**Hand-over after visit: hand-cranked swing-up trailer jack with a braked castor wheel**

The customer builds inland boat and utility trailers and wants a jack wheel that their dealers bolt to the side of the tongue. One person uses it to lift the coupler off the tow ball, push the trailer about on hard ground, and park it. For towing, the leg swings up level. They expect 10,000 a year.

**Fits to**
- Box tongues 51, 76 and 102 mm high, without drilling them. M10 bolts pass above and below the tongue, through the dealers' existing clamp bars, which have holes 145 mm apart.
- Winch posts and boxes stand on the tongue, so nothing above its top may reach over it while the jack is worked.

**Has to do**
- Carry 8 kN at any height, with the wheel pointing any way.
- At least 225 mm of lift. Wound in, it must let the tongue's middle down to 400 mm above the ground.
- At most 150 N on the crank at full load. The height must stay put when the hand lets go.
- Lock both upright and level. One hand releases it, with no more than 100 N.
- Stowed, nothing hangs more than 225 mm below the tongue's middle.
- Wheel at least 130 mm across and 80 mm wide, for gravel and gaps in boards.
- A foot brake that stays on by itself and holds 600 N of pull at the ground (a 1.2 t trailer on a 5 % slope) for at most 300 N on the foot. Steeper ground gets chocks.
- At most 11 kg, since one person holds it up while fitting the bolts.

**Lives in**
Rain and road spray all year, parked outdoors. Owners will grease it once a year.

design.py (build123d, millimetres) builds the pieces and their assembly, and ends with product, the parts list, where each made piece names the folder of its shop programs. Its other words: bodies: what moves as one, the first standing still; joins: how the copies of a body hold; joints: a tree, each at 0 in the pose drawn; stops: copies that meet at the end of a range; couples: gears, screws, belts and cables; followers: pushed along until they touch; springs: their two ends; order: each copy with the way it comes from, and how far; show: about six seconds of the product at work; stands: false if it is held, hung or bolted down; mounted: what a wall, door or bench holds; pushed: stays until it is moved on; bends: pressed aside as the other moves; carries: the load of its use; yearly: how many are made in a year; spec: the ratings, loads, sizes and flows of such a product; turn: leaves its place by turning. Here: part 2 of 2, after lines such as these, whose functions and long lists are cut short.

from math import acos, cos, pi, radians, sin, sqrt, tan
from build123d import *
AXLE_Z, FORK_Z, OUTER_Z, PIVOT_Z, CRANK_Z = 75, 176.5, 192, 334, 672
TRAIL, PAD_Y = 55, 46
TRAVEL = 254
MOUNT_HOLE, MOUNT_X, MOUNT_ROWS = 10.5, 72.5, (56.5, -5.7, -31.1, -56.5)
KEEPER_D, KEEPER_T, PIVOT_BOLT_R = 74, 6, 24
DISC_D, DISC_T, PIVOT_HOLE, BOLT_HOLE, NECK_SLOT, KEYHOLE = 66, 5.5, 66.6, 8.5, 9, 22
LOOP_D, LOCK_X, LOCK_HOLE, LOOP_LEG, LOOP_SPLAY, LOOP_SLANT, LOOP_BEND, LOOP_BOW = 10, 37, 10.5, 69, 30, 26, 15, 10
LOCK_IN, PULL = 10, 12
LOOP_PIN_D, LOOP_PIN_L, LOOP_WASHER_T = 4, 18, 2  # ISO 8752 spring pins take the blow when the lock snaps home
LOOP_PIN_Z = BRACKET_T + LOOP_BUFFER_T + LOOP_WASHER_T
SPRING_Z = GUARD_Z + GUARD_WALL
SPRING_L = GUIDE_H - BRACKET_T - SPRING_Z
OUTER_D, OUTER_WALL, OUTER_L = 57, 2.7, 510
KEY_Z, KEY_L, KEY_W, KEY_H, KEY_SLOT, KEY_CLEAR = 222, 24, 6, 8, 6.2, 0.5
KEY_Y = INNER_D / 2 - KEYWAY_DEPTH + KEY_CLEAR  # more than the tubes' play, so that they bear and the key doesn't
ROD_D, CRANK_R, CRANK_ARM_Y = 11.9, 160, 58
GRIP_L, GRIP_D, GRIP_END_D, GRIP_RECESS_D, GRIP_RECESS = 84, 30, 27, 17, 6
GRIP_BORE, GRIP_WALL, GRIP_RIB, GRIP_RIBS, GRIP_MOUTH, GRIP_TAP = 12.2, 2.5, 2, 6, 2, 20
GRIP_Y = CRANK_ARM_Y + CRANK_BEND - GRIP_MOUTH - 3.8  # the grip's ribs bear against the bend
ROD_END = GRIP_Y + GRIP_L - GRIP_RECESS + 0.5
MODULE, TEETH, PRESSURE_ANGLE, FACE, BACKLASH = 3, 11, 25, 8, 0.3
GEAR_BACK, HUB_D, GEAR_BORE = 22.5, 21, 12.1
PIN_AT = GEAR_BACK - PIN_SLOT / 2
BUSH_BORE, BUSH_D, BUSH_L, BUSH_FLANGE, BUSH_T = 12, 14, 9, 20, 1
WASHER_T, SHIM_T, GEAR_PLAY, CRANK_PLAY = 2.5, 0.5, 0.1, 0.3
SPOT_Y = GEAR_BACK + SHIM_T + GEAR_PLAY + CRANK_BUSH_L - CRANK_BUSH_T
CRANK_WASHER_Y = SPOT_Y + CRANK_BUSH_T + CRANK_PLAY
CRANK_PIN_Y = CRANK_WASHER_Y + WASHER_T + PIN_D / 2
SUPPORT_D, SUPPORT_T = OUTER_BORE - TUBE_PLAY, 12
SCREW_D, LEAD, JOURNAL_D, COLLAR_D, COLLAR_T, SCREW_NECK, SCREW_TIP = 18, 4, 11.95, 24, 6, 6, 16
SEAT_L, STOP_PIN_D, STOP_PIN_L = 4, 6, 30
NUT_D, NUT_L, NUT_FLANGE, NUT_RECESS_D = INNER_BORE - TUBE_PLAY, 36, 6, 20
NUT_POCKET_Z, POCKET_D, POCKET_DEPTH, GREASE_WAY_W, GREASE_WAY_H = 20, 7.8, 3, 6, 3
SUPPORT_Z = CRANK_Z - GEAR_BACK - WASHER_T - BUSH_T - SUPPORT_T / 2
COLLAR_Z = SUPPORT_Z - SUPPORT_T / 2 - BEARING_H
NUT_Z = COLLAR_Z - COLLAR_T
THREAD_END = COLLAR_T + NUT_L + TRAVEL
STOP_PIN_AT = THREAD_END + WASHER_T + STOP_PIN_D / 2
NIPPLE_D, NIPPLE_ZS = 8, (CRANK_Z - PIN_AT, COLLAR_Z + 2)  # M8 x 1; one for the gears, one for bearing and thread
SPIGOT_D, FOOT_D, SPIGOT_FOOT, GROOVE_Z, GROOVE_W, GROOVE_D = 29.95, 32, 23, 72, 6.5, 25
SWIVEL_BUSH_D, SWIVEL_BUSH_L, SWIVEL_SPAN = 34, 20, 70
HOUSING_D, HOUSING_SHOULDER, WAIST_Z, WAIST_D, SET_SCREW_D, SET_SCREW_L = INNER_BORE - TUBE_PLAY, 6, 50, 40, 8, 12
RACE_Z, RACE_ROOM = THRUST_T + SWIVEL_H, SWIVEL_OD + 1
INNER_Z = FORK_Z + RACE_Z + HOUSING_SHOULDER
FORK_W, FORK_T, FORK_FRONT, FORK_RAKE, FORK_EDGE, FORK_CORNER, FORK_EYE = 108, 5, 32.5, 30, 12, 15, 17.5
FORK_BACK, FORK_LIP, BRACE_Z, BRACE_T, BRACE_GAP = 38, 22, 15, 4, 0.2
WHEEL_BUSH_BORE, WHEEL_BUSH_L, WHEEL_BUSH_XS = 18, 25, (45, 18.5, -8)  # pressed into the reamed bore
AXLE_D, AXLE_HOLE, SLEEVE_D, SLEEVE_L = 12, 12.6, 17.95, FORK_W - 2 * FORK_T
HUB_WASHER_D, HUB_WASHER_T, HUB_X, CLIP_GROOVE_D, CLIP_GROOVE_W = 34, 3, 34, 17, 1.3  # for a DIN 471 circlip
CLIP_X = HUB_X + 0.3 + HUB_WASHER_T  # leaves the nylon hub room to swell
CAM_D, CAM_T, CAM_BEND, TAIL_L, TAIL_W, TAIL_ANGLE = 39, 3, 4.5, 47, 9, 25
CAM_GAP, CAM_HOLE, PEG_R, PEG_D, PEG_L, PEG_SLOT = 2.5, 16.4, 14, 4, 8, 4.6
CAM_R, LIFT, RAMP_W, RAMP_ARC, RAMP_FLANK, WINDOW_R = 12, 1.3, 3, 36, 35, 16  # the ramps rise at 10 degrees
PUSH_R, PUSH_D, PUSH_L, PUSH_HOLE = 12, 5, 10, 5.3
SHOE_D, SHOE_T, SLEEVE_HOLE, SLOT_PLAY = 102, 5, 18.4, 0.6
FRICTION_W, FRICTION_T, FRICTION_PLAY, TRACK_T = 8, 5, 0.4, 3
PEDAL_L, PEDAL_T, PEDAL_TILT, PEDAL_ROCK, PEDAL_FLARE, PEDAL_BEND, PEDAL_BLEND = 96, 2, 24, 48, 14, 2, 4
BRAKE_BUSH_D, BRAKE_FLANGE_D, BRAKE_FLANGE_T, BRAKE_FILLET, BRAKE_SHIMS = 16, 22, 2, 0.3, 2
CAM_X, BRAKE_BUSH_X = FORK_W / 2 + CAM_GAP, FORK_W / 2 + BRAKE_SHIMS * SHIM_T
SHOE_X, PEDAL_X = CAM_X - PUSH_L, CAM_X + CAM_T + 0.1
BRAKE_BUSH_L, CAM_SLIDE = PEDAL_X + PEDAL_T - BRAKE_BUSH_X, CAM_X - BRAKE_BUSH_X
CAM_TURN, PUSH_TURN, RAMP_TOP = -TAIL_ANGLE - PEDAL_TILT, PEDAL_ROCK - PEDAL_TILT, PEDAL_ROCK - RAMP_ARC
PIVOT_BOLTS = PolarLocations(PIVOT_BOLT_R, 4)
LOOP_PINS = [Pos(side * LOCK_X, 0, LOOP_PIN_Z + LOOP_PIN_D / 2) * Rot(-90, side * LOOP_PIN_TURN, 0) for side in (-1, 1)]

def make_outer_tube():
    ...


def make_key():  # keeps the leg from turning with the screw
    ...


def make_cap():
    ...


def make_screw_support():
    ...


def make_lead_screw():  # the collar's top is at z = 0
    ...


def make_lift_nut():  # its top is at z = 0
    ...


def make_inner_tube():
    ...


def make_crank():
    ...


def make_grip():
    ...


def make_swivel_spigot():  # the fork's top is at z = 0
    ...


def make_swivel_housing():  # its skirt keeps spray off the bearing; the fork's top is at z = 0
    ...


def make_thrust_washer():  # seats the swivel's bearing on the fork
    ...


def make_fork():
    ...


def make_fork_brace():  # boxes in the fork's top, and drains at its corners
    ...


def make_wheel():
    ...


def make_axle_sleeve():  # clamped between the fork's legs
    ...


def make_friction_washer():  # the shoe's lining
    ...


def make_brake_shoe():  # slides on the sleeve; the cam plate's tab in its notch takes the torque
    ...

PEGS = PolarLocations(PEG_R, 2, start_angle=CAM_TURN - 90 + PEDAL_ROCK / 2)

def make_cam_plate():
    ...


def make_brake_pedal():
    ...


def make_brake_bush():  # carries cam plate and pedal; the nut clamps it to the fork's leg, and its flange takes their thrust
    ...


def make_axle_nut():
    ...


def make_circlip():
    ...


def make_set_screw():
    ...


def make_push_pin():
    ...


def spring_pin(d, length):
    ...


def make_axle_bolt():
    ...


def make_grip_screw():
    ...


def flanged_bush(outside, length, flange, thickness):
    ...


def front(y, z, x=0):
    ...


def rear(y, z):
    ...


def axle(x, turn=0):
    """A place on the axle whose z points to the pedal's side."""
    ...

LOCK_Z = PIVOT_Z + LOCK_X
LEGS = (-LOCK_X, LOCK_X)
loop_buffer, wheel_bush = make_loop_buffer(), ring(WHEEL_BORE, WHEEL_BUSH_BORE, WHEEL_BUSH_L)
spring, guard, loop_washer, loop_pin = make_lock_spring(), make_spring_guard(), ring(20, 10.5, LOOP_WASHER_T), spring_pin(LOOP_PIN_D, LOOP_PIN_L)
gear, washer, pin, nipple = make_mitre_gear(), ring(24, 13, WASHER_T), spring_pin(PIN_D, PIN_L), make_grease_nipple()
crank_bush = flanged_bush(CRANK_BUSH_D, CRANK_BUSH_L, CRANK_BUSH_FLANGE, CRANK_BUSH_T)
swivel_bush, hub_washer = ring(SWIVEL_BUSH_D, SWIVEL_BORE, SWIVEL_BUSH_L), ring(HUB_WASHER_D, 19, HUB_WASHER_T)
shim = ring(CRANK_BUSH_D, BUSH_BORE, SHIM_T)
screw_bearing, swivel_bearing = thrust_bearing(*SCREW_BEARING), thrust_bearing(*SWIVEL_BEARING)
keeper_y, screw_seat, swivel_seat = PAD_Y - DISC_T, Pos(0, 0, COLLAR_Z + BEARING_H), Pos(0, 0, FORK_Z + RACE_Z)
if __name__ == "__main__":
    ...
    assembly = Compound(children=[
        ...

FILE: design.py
        *[front(PAD_Y - LOOP_PIN_Z + LOOP_WASHER_T, LOCK_Z, x) * loop_washer for x in LEGS],  # Buffer washer
        *[front(PAD_Y, LOCK_Z) * place * loop_pin for place in LOOP_PINS],  # Loop pin
        Pos(0, 0, OUTER_Z) * make_outer_tube(),  # Outer tube-1
        Pos(0, 0, OUTER_Z + OUTER_L) * make_cap(),  # Cap-1
        Pos(0, KEY_Y + KEY_H / 2, KEY_Z) * make_key(),  # Key-1

        *[rear(OUTER_D / 2, z) * nipple for z in NIPPLE_ZS],  # Grease nipple
        Pos(0, 0, SUPPORT_Z - SUPPORT_T / 2) * make_screw_support(),  # Screw support-1
        Pos(0, 0, SUPPORT_Z + SUPPORT_T / 2) * flanged_bush(BUSH_D, BUSH_L, BUSH_FLANGE, BUSH_T),  # Bush-1
        front(-SPOT_Y, CRANK_Z) * crank_bush,  # Crank bush-1
        rear(SPOT_Y, CRANK_Z) * crank_bush,  # Crank bush-2
        Pos(0, 0, CRANK_Z) * make_crank(),  # Crank-1
        front(-GRIP_Y, CRANK_Z - CRANK_R) * make_grip(),  # Grip-1
        front(-ROD_END, CRANK_Z - CRANK_R) * make_grip_screw(),  # Grip screw-1
        Location((0, 0, CRANK_Z), (180, 0, 0)) * gear,  # Mitre gear-1
        rear(0, CRANK_Z) * gear,  # Mitre gear-2
        rear(0, CRANK_Z - PIN_AT) * Rot(0, 0, 90) * pin,  # Cross pin-1
        Pos(0, PIN_AT, CRANK_Z) * Rot(0, 0, 90) * pin,  # Cross pin-2
        Pos(0, CRANK_PIN_Y, CRANK_Z) * Rot(0, 0, 90) * pin,  # Cross pin-3
        Pos(0, -CRANK_PIN_Y, CRANK_Z) * Rot(0, 0, 90) * pin,  # Cross pin-4
        rear(0, COLLAR_Z - STOP_PIN_AT) * Rot(0, 0, 90) * spring_pin(STOP_PIN_D, STOP_PIN_L),  # Stop pin-1
        Pos(0, 0, CRANK_Z - GEAR_BACK - WASHER_T) * washer,  # Washer-1
        rear(CRANK_WASHER_Y, CRANK_Z) * washer,  # Washer-2
        Pos(0, 0, COLLAR_Z - THREAD_END - WASHER_T) * washer,  # Washer-3
        front(-CRANK_WASHER_Y, CRANK_Z) * washer,  # Washer-4
        rear(GEAR_BACK, CRANK_Z) * shim,  # Shim-1
        screw_seat * screw_bearing[0],  # Bearing housing washer-1
        screw_seat * screw_bearing[1],  # Bearing balls-1
        screw_seat * screw_bearing[2],  # Bearing shaft washer-1
        Pos(0, 0, COLLAR_Z) * make_lead_screw(),  # Lead screw-1
        Pos(0, 0, NUT_Z) * make_lift_nut(),  # Lift nut-1
        Pos(0, 0, INNER_Z) * make_inner_tube(),  # Inner tube-1
        Pos(0, 0, FORK_Z) * make_swivel_housing(),  # Swivel housing-1
        *[swivel_seat * Pos(0, 0, 1 + z) * swivel_bush for z in (0, SWIVEL_SPAN)],  # Swivel bush
        Location((GROOVE_D / 2 + 0.5, 0, FORK_Z + GROOVE_Z), (0, 90, 0)) * make_set_screw(),  # Set screw-1
        swivel_seat * swivel_bearing[0],  # Swivel housing washer-1
        swivel_seat * swivel_bearing[1],  # Swivel balls-1
        swivel_seat * swivel_bearing[2],  # Swivel shaft washer-1
        Pos(0, 0, FORK_Z) * make_thrust_washer(),  # Thrust washer-1
        Pos(0, 0, FORK_Z) * make_swivel_spigot(),  # Swivel spigot-1
        Pos(0, 0, FORK_Z) * make_fork(),  # Fork-1
        Pos(0, 0, FORK_Z - BRACE_Z - BRACE_T) * make_fork_brace(),  # Fork brace-1
        axle(0) * make_wheel(),  # Wheel-1
        *[axle(x) * wheel_bush for x in WHEEL_BUSH_XS],  # Wheel bush
        axle(SLEEVE_L / 2) * make_axle_sleeve(),  # Axle sleeve-1
        *[axle(x) * hub_washer for x in (SLEEVE_L / 2, HUB_WASHER_T - CLIP_X)],  # Hub washer
        axle(-CLIP_X) * make_circlip(),  # Circlip-1
        axle(SHOE_T + FRICTION_T - SHOE_X) * make_friction_washer(),  # Friction washer-1
        axle(SHOE_T - SHOE_X, TAIL_ANGLE) * make_brake_shoe(),  # Brake shoe-1
        *[axle(-SHOE_X, PUSH_TURN) * Pos(x, 0) * make_push_pin() for x in (-PUSH_R, PUSH_R)],  # Push pin
        axle(-CAM_X, TAIL_ANGLE) * make_cam_plate(),  # Cam plate-1
        *[axle(-CAM_X - PEG_L / 2, TAIL_ANGLE) * place * spring_pin(PEG_D, PEG_L) for place in PEGS],  # Brake pin
        axle(-PEDAL_X, -PEDAL_TILT) * make_brake_pedal(),  # Brake pedal-1
        axle(FORK_W / 2) * Rot(180, 0, 30) * make_axle_bolt(),  # Axle bolt-1
        *[axle(-FORK_W / 2 - i * SHIM_T) * shim for i in range(BRAKE_SHIMS)],  # Brake shim
        axle(-PEDAL_X - PEDAL_T) * make_brake_bush(),  # Brake bush-1
        axle(-PEDAL_X - PEDAL_T - BRAKE_FLANGE_T) * make_axle_nut(),  # Axle nut-1
    ])


def made(folder, material, finish="zinc steel", **more):
    return {"folder": folder, "material": material, "finish": finish, **more}


def bought(name, material="steel", finish="zinc steel", **more):
    return {"bought": name, "material": material, "finish": finish, **more}


def thread(male, d, pitch, start, end):
    return [{"male": male, "d": d, "pitch": pitch, "from": [0, 0, start], "to": [0, 0, end]}]


def copies(*names):
    """Both copies of each piece."""
    return [f"{name}-{i}" for name in names for i in (1, 2)]


def hinge(name, on, moves, at, axis, **more):
    return {"name": name, "type": "hinge", "on": on, "moves": moves, "at": at, "axis": axis, **more}


def slide(name, on, moves, at, axis, stroke, **more):
    return {**hinge(name, on, moves, at, axis, **more), "type": "slide", "range": [0, stroke]}


def put(names, way, travel):
    return {"put": names.split(", "), "from": way, "travel": travel}


LEFT, RIGHT, FRONT, BACK, BELOW, ABOVE = [-1, 0, 0], [1, 0, 0], [0, -1, 0], [0, 1, 0], [0, 0, -1], [0, 0, 1]
S235, C45, CASE_STEEL = "mild steel S235", "steel C45", "case-hardening steel 16MnCr5"
S355 = "structural steel S355"  # as sheet it is S355MC, the grade for cold forming
BEARING, SWIVEL = "thrust ball bearing 51101, 12 x 26 x 9", "thrust ball bearing 51106, 30 x 47 x 11"
RACE, BALLS = ("bearing steel 100Cr6", "ground steel"), ("bearing steel 100Cr6 balls in a pressed steel cage", "bright steel")
COMPOSITE = "mild steel strip with sintered bronze and PTFE lining", "tin-plated steel"
RATING = 8000  # N, 1800 lb
TURN = 360 / LEAD  # degrees of the crank for 1 mm of lift

product = {
    "name": "Swing-up trailer jack with side crank and wide braked wheel",
    "yearly": 10000,
    "pieces": {
        "Mounting plate": made("mounting_plate", S355),
        "Pivot disc": made("pivot_disc", S235),
        "Pivot washer": made("pivot_washer", S355),
        "Backing washer": made("backing_washer", S355),
        "Swivel bracket": made("swivel_bracket", S355),
        "Gusset": made("gusset", S355),
        "Lock loop": made("lock_loop", C45),
        "Lock spring": made("lock_spring", "spring steel"),
        "Spring guard": made("spring_guard", "steel DC01"),
        "Loop buffer": made("loop_buffer", "rubber NBR", "black rubber"),
        "Outer tube": made("outer_tube", S355, set=True),
        "Key": made("key", S235),
        "Cap": made("cap", "TPE", "black plastic"),
        "Screw support": made("screw_support", "free-cutting steel 11SMnPb30"),
        "Crank": made("crank", C45, threads=[{"male": False, "d": 8, "pitch": 1.25, "from": [0, -ROD_END, -CRANK_R], "to": [0, GRIP_TAP - ROD_END, -CRANK_R]}]),
        "Grip": made("grip", "PP", "black plastic"),
        "Mitre gear": made("mitre_gear", "sintered steel", "blackened steel"),
        # The thread of screw and nut is trapezoidal, Tr18 x 4
        "Lead screw": made("lead_screw", C45, "blackened steel", threads=thread(True, SCREW_D, LEAD, -THREAD_END, -COLLAR_T - SCREW_NECK)),

        "Lift nut": made("lift_nut", "sintered steel", "steel", threads=thread(False, SCREW_D, LEAD, -NUT_L, -SCREW_NECK)),
        "Inner tube": made("inner_tube", S355, set=True),
        "Thrust washer": made("thrust_washer", S235),
        "Swivel spigot": made("swivel_spigot", S355),
        "Swivel housing": made("swivel_housing", S355),
        "Fork": made("fork", S355),
        "Fork brace": made("fork_brace", S355),
        "Wheel": made("wheel", "PA6-GF30", "#454f53 plastic"),
        "Axle sleeve": made("axle_sleeve", C45),
        "Friction washer": made("friction_washer", "rubber NBR", "black rubber"),
        "Brake shoe": made("brake_shoe", S355),
        "Cam plate": made("cam_plate", CASE_STEEL),
        "Brake pedal": made("brake_pedal", S355),
        "Brake bush": made("brake_bush", CASE_STEEL),
        "Carriage bolt": bought("carriage bolt M8 x 30, DIN 603, class 8.8, zinc plated", threads=thread(True, 8, 1.25, -30, -8)),
        "Pivot nut": bought("serrated flange nut M8, class 8, zinc plated, DIN 6923", threads=thread(False, 8, 1.25, 0, 8)),
        "Axle bolt": {"bought": "ISO4017 M12x130", "finish": "zinc steel"},  # locked in the leg's thread with adhesive
        "Axle nut": {"bought": "ISO4032 M12", "finish": "zinc steel"},
        "Set screw": bought("dog-point set screw ISO 4028 M8 x 12, zinc plated", threads=thread(True, SET_SCREW_D, 1.25, 4.7, SET_SCREW_L)),
        "Grip screw": {"bought": "ISO7045 M8x16", "finish": "zinc steel"},  # with a thread-locking patch
        "Loop washer": {"bought": "ISO7089 M10", "finish": "zinc steel"},
        "Buffer washer": {"bought": "ISO7089 M10", "finish": "zinc steel"},
        "Washer": {"bought": "ISO7089 M12", "finish": "zinc steel"},
        "Hub washer": bought("plain washer DIN 125 A 19 x 34 x 3, zinc plated"),
        "Shim": bought("shim ring 12 x 18 x 0.5, steel, DIN 988", "steel strip, cold rolled", "steel"),
        "Brake shim": bought("shim ring 12 x 18 x 0.5, steel, DIN 988", "steel strip, cold rolled", "steel"),
        "Circlip": bought("shaft circlip DIN 471 18 x 1.2, groove 17 x 1.3", "spring steel", "blackened spring steel", flexible=True),
        "Push pin": {"bought": "ISO2338 5x10", "finish": "zinc steel"},
        # Spring pins and bushes are sold oversize, and drawn as they sit in their holes
        "Loop pin": bought("slotted spring pin ISO 8752 4 x 18, heavy duty, 11.24 kN, zinc plated", "spring steel"),
        "Brake pin": bought("slotted spring pin ISO 8752 4 x 8, heavy duty, 11.24 kN, zinc plated", "spring steel"),
        "Cross pin": bought("slotted spring pin ISO 8752 4 x 18, heavy duty, 11.24 kN, zinc plated", "spring steel"),
        "Stop pin": bought("slotted spring pin ISO 8752 6 x 30, heavy duty, 26.04 kN, zinc plated", "spring steel"),
        "Bush": bought("flanged composite bush 12 x 14 x 9, flange 20", *COMPOSITE),
        "Swivel bush": bought("wrapped composite bush 30 x 34 x 20", *COMPOSITE),
        "Wheel bush": bought("wrapped composite bush 18 x 20 x 25", *COMPOSITE),
        "Crank bush": bought("flanged sintered bush 12 x 18 x 8, flange 24 x 3", "sintered bronze SINT-A50, oil-soaked", "bronze, brass-coloured"),
        "Grease nipple": bought("straight cone-head grease nipple, M8 x 1", threads=thread(True, NIPPLE_D, 1, -5.5, 0)),
        "Bearing housing washer": bought(BEARING, *RACE),
        "Bearing balls": bought(BEARING, *BALLS),
        "Bearing shaft washer": bought(BEARING, *RACE),
        "Swivel housing washer": bought(SWIVEL, *RACE),
        "Swivel balls": bought(SWIVEL, *BALLS),
        "Swivel shaft washer": bought(SWIVEL, *RACE),
    },

    "bodies": {
        "mount": ["Mounting plate-1"],
        "housing": ["Swivel bracket-1", "Gusset-1", "Outer tube-1", "Key-1", "Cap-1", "Screw support-1", "Bush-1",
                    *copies("Crank bush", "Grease nipple", "Lock spring", "Loop buffer", "Buffer washer"), "Bearing housing washer-1"],
        "balls": ["Bearing balls-1"],
        "loop": ["Lock loop-1", *copies("Spring guard", "Loop washer", "Loop pin")],
        "crank": ["Crank-1", "Grip screw-1", "Mitre gear-2", "Shim-1", "Cross pin-2", "Cross pin-3", "Cross pin-4", "Washer-2", "Washer-4"],
        "grip": ["Grip-1"],
        "screw": ["Lead screw-1", "Mitre gear-1", "Cross pin-1", "Stop pin-1", "Washer-1", "Washer-3", "Bearing shaft washer-1"],
        "leg": ["Inner tube-1", "Lift nut-1", "Swivel housing-1", *copies("Swivel bush"), "Set screw-1", "Swivel housing washer-1"],
        "swivel balls": ["Swivel balls-1"],
        "castor": ["Fork-1", "Fork brace-1", "Swivel spigot-1", "Thrust washer-1", "Swivel shaft washer-1",
                   "Axle bolt-1", "Axle nut-1", "Axle sleeve-1", "Brake bush-1", *copies("Hub washer", "Brake shim"), "Circlip-1"],
        "cam": ["Cam plate-1", *copies("Brake pin")],
        "shoe": ["Brake shoe-1", "Friction washer-1", *copies("Push pin")],
        "wheel": ["Wheel-1", *[f"Wheel bush-{i}" for i in (1, 2, 3)]],
        "pedal": ["Brake pedal-1"],
    },
    "joins": [
        ["Swivel bracket-1", "Outer tube-1", "weld"],  # MIG fillets outside both saddles
        ["Gusset-1", "Swivel bracket-1", "weld"],  # 3 mm MIG fillet on the pivot's side, before the tube goes on
        ["Gusset-1", "Outer tube-1", "weld"],  # MIG fillets 16 long at both horns, from the open sides
        ["Key-1", "Outer tube-1", "weld"],  # MIG fillets outside, while a mandrel in the bore sets its depth
        ["Swivel spigot-1", "Fork-1", "weld"],  # MIG fillet under the fork's top
        ["Fork brace-1", "Fork-1", "weld"], ["Fork brace-1", "Swivel spigot-1", "weld"],  # MIG fillets from below
        ["Outer tube-1", "Screw support-1", "crimp"],  # held square on a mandrel that is located by the crank's holes
        ["Inner tube-1", "Lift nut-1", "crimp"], ["Inner tube-1", "Swivel housing-1", "crimp"],
        ["Cap-1", "Outer tube-1", "press"],
        ["Bush-1", "Screw support-1", "press"],
        *[[bush, "Outer tube-1", "press"] for bush in copies("Crank bush")],
        *[[bush, "Swivel housing-1", "press"] for bush in copies("Swivel bush")],
        ["Cross pin-1", "Lead screw-1", "press"], ["Stop pin-1", "Lead screw-1", "press"],
        *[[f"Cross pin-{i}", "Crank-1", "press"] for i in (2, 3, 4)],
        *[[pin, "Lock loop-1", "press"] for pin in copies("Loop pin")],
        *[[f"Loop buffer-{i}", on, "glue"] for i in (1, 2) for on in ("Swivel bracket-1", f"Buffer washer-{i}")],
        *[[f"Wheel bush-{i}", "Wheel-1", "press"] for i in (1, 2, 3)],
        *[[pin, "Cam plate-1", "press"] for pin in copies("Brake pin")],
        ["Friction washer-1", "Brake shoe-1", "glue"],
        ["Set screw-1", "Swivel housing-1", "glue"],  # thread locker, which a key undoes
        ["Axle nut-1", "Axle bolt-1", "glue"],  # thread locker, which a spanner undoes
    ],
    "joints": [
        hinge("swing", "mount", "housing", [0, PAD_Y, PIVOT_Z], BACK, after={"pull": PULL}, holds_by=["Lock loop-1", "Mounting plate-1"], lifted=True),
        slide("pull", "housing", "loop", [LOCK_X, PAD_Y, LOCK_Z], FRONT, PULL),
        # Crank and lift: under load the wheel stays on the ground, and the plate rises with the trailer
        hinge("crank", "housing", "crank", [0, 0, CRANK_Z], BACK, range=[0, TRAVEL * TURN], lifted=True),
        hinge("grip", "crank", "grip", [0, -GRIP_Y - GRIP_L / 2, CRANK_Z - CRANK_R], BACK),
        hinge("screw", "housing", "screw", [0, 0, SUPPORT_Z], ABOVE),
        hinge("balls", "housing", "balls", [0, 0, COLLAR_Z], ABOVE),
        slide("lift", "housing", "leg", [0, 0, NUT_Z], BELOW, TRAVEL, lifted=True),
        hinge("steer", "leg", "castor", [0, 0, INNER_Z], ABOVE),
        hinge("swivel balls", "leg", "swivel balls", [0, 0, FORK_Z + RACE_Z], ABOVE),
        hinge("wheel", "castor", "wheel", [0, -TRAIL, AXLE_Z], RIGHT),
        hinge("brake", "castor", "pedal", [-PEDAL_X, -TRAIL, AXLE_Z], LEFT, range=[0, PEDAL_ROCK], holds_by=["Brake pedal-1", "Cam plate-1"]),
        slide("cam", "castor", "cam", [-CAM_X, -TRAIL, AXLE_Z], RIGHT, CAM_SLIDE),
        slide("squeeze", "castor", "shoe", [-SHOE_X, -TRAIL, AXLE_Z], RIGHT, CAM_GAP),
    ],
    "followers": [  # the squeezed friction washer pushes both back
        {"joint": "cam", "between": ["Cam plate-1", "Brake pedal-1"], "pushed": True},
        {"joint": "squeeze", "between": ["Push pin-1", "Cam plate-1"], "pushed": True},
    ],
    "bends": [["Friction washer-1", "Wheel-1"]],
    "couples": [
        {"follows": "screw", "drive": "crank", "ratio": 1, "between": ["Mitre gear-1", "Mitre gear-2"]},
        {"follows": "lift", "drive": "screw", "ratio": 1 / TURN, "between": ["Lift nut-1", "Lead screw-1"]},
    ],
    "stops": [
        {"joint": "pull", "at": 0, "between": ["Loop pin-1", "Buffer washer-1"]},
        {"joint": "pull", "at": PULL, "between": ["Spring guard-1", "Swivel bracket-1"]},
        {"joint": "crank", "at": 0, "between": ["Lift nut-1", "Lead screw-1"]},
        {"joint": "crank", "at": TRAVEL * TURN, "between": ["Lift nut-1", "Washer-3"]},
        {"joint": "cam", "at": 0, "between": ["Cam plate-1", "Brake pedal-1"]},
        {"joint": "cam", "at": CAM_SLIDE, "between": ["Cam plate-1", "Brake shim-2"]},
        {"joint": "brake", "at": 0, "between": ["Brake pedal-1", "Brake pin-1"]},
        {"joint": "brake", "at": PEDAL_ROCK, "between": ["Brake pedal-1", "Brake pin-1"]},
    ],
    "springs": [{"copy": f"Lock spring-{i}", "from": ["loop", [x, PAD_Y - SPRING_Z, LOCK_Z]],
                 "to": ["housing", [x, PAD_Y - SPRING_Z - SPRING_L, LOCK_Z]]}
                for i, x in enumerate(LEGS, 1)],
    "order": [  # gears, bearings, thread, pivot and the brake's ramps are greased as they go in; the wheel's bushes stay dry
        {"group": "castor", "steps": [
            {"put": ["Fork-1"]},
            put("Swivel spigot-1", ABOVE, 30),
            put("Fork brace-1", BELOW, 110),
            put("Thrust washer-1", ABOVE, 110),
            put("Swivel shaft washer-1, Swivel balls-1, Swivel housing washer-1", ABOVE, 110),
            {"group": "wheel", "steps": [
                {"put": ["Axle sleeve-1"]},
                put("Circlip-1", LEFT, 20),
                put("Hub washer-2", RIGHT, 100),
                {"group": "hub", "steps": [{"put": ["Wheel-1"]}, put("Wheel bush-2", RIGHT, 60), put("Wheel bush-1", RIGHT, 30), put("Wheel bush-3", LEFT, 40)]},
                put("@hub", RIGHT, 110),
                put("Hub washer-1", RIGHT, 20),
                {"group": "shoe", "steps": [{"put": ["Brake shoe-1"]}, put("Friction washer-1", RIGHT, 10)]},
                put("@shoe", LEFT, 20),
            ]},
            put("@wheel", FRONT, 140),
            put("Axle bolt-1", RIGHT, 140),  # tightened to 40 N m in the tapped leg
            put("Push pin-1, Push pin-2", LEFT, 20),
            put("Brake shim-1", LEFT, 25),
            put("Brake shim-2", LEFT, 25),  # the shims set the brake: they are picked to leave the lining 0.4 free
            {"group": "cam", "steps": [{"put": ["Cam plate-1"]}, put("Brake pin-1, Brake pin-2", LEFT, 10)]},
            put("@cam", LEFT, 35),
            put("Brake pedal-1", LEFT, 25),
            put("Brake bush-1", LEFT, 35),
            put("Axle nut-1", LEFT, 40),  # tightened to 40 N m on the bush
        ]},
        {"group": "leg", "steps": [
            {"put": ["Lead screw-1"]},
            put("Lift nut-1", BELOW, 320),
            put("Washer-3", BELOW, 20),
            put("Stop pin-1", BACK, 30),
            put("Inner tube-1", BELOW, 310),
            {"group": "swivel", "steps": [{"put": ["Swivel housing-1"]}, put("Swivel bush-1", BELOW, 40), put("Swivel bush-2", ABOVE, 30)]},
            put("@swivel", BELOW, 100),
            put("@castor", BELOW, 110),
            put("Set screw-1", RIGHT, 20),
            put("Bearing shaft washer-1, Bearing balls-1, Bearing housing washer-1", ABOVE, 50),
        ]},
        {"group": "crank", "steps": [{"put": ["Crank-1"]}, put("Cross pin-4", ABOVE, 30), put("Washer-4", BACK, 90)]},
        {"group": "bracket", "steps": [{"put": ["Swivel bracket-1"]}, put("Gusset-1", FRONT, 50)]},
        {"put": ["Outer tube-1"]},
        put("Key-1", BACK, 20),
        put("@bracket", BACK, 60),  # welded and plated before anything else goes in
        put("Screw support-1", ABOVE, 80),
        put("Bush-1", ABOVE, 80),
        put("Crank bush-1", FRONT, 20),
        put("Crank bush-2", BACK, 20),
        put("@leg", BELOW, 490),
        put("Washer-1", ABOVE, 70),
        put("Cross pin-1", BACK, 45),
        put("Mitre gear-1", ABOVE, 70),
        put("Mitre gear-2", ABOVE, 60),
        put("Shim-1", ABOVE, 50),
        put("@crank", FRONT, 80),
        put("Cross pin-2", ABOVE, 50),
        put("Washer-2", BACK, 20),
        put("Cross pin-3", ABOVE, 30),
        put("Grease nipple-1, Grease nipple-2", BACK, 20),
        put("Cap-1", ABOVE, 20),
        put("Grip-1", FRONT, 90),
        put("Grip screw-1", FRONT, 30),
        {"put": ["Pivot washer-1"], "turn": {"at": [-KEEPER_D / 2, PAD_Y - DISC_T, PIVOT_Z], "axis": BELOW, "angle": 7},
         "path": [[110, -13.5, 0]]},  # slid in over a rib
        *[step for i, side in ((1, -1), (2, 1)) for step in (
            {"put": [f"Loop buffer-{i}"], "path": [[0, -14, 0], [50 * side, 0, 0]]},
            {"put": [f"Buffer washer-{i}"], "path": [[0, -10, 0], [50 * side, 0, 0]]},
            {"put": [f"Loop washer-{i}"], "path": [[0, -10, 0], [50 * side, 0, 0]]},
            {"group": f"spring {i}", "steps": [{"put": [f"Lock spring-{i}"]}, put(f"Spring guard-{i}", BACK, 40)]},
            {"put": [f"@spring {i}"], "path": [[6 * side, 0, 0], [0, 0, -20], [0, -70, 0]]})],
        put("Lock loop-1", FRONT, 90),
        *[put(f"Loop pin-{i}", [side, 0, 1], 40) for i, side in ((1, -1), (2, 1))],  # driven in through the bracket's open corners
        *[{"put": [f"Carriage bolt-{i}"], "path": [[-at.position.X, 0, -at.position.Y], [0, 30, 0]]} for i, at in enumerate(PIVOT_BOLTS, 1)],
        put("Pivot disc-1", BACK, 30),
        put("Mounting plate-1", BACK, 40),
        put("Backing washer-1", BACK, 30),
        put(", ".join(f"Pivot nut-{i}" for i in (1, 2, 3, 4)), BACK, 30),
    ],
    "show": [
        {"move": {"pull": PULL}, "seconds": 0.3},
        {"move": {"swing": 90}, "seconds": 0.9},
        {"move": {"pull": 0}, "seconds": 0.3},
        {"move": {"pull": PULL}, "seconds": 0.3},
        {"move": {"swing": 0}, "seconds": 0.9},
        {"move": {"pull": 0}, "seconds": 0.3},
        {"move": {"crank": 15 * 360}, "seconds": 3, "steady": True},
        {"move": {"steer": 90, "wheel": 180}, "seconds": 0.8},
        {"move": {"brake": PEDAL_ROCK}, "seconds": 0.5},
    ],
    "stands": False,
    "mounted": ["Mounting plate-1"],
    "carries": [{"on": ["Wheel-1"], "newtons": RATING, "way": ABOVE}],
    "spec": {
        "work": [{"drive": "crank", "by": "arm", "out": "lift", "travel": TRAVEL, "newtons": RATING},
                 {"drive": "brake", "by": "foot", "out": "squeeze", "travel": LIFT - 0.1, "newtons": 2300}],
        "loads": [{"on": "Wheel-1", "newtons": RATING, "way": ABOVE, "at": [0, -TRAIL, 0]}],
        "flows": [{"of": "grease", "in": [0, OUTER_D / 2, NIPPLE_ZS[0]], "out": [MODULE * TEETH / 2, 0, CRANK_Z], "bore": 2},
                  {"of": "grease", "in": [0, OUTER_D / 2, NIPPLE_ZS[1]], "out": [0, SCREW_D / 2, NUT_Z - GREASE_WAY_H], "bore": 2}],
        "mates": [["Mounting plate-1", f"holes {2 * MOUNT_X:g}"]],
    },
}
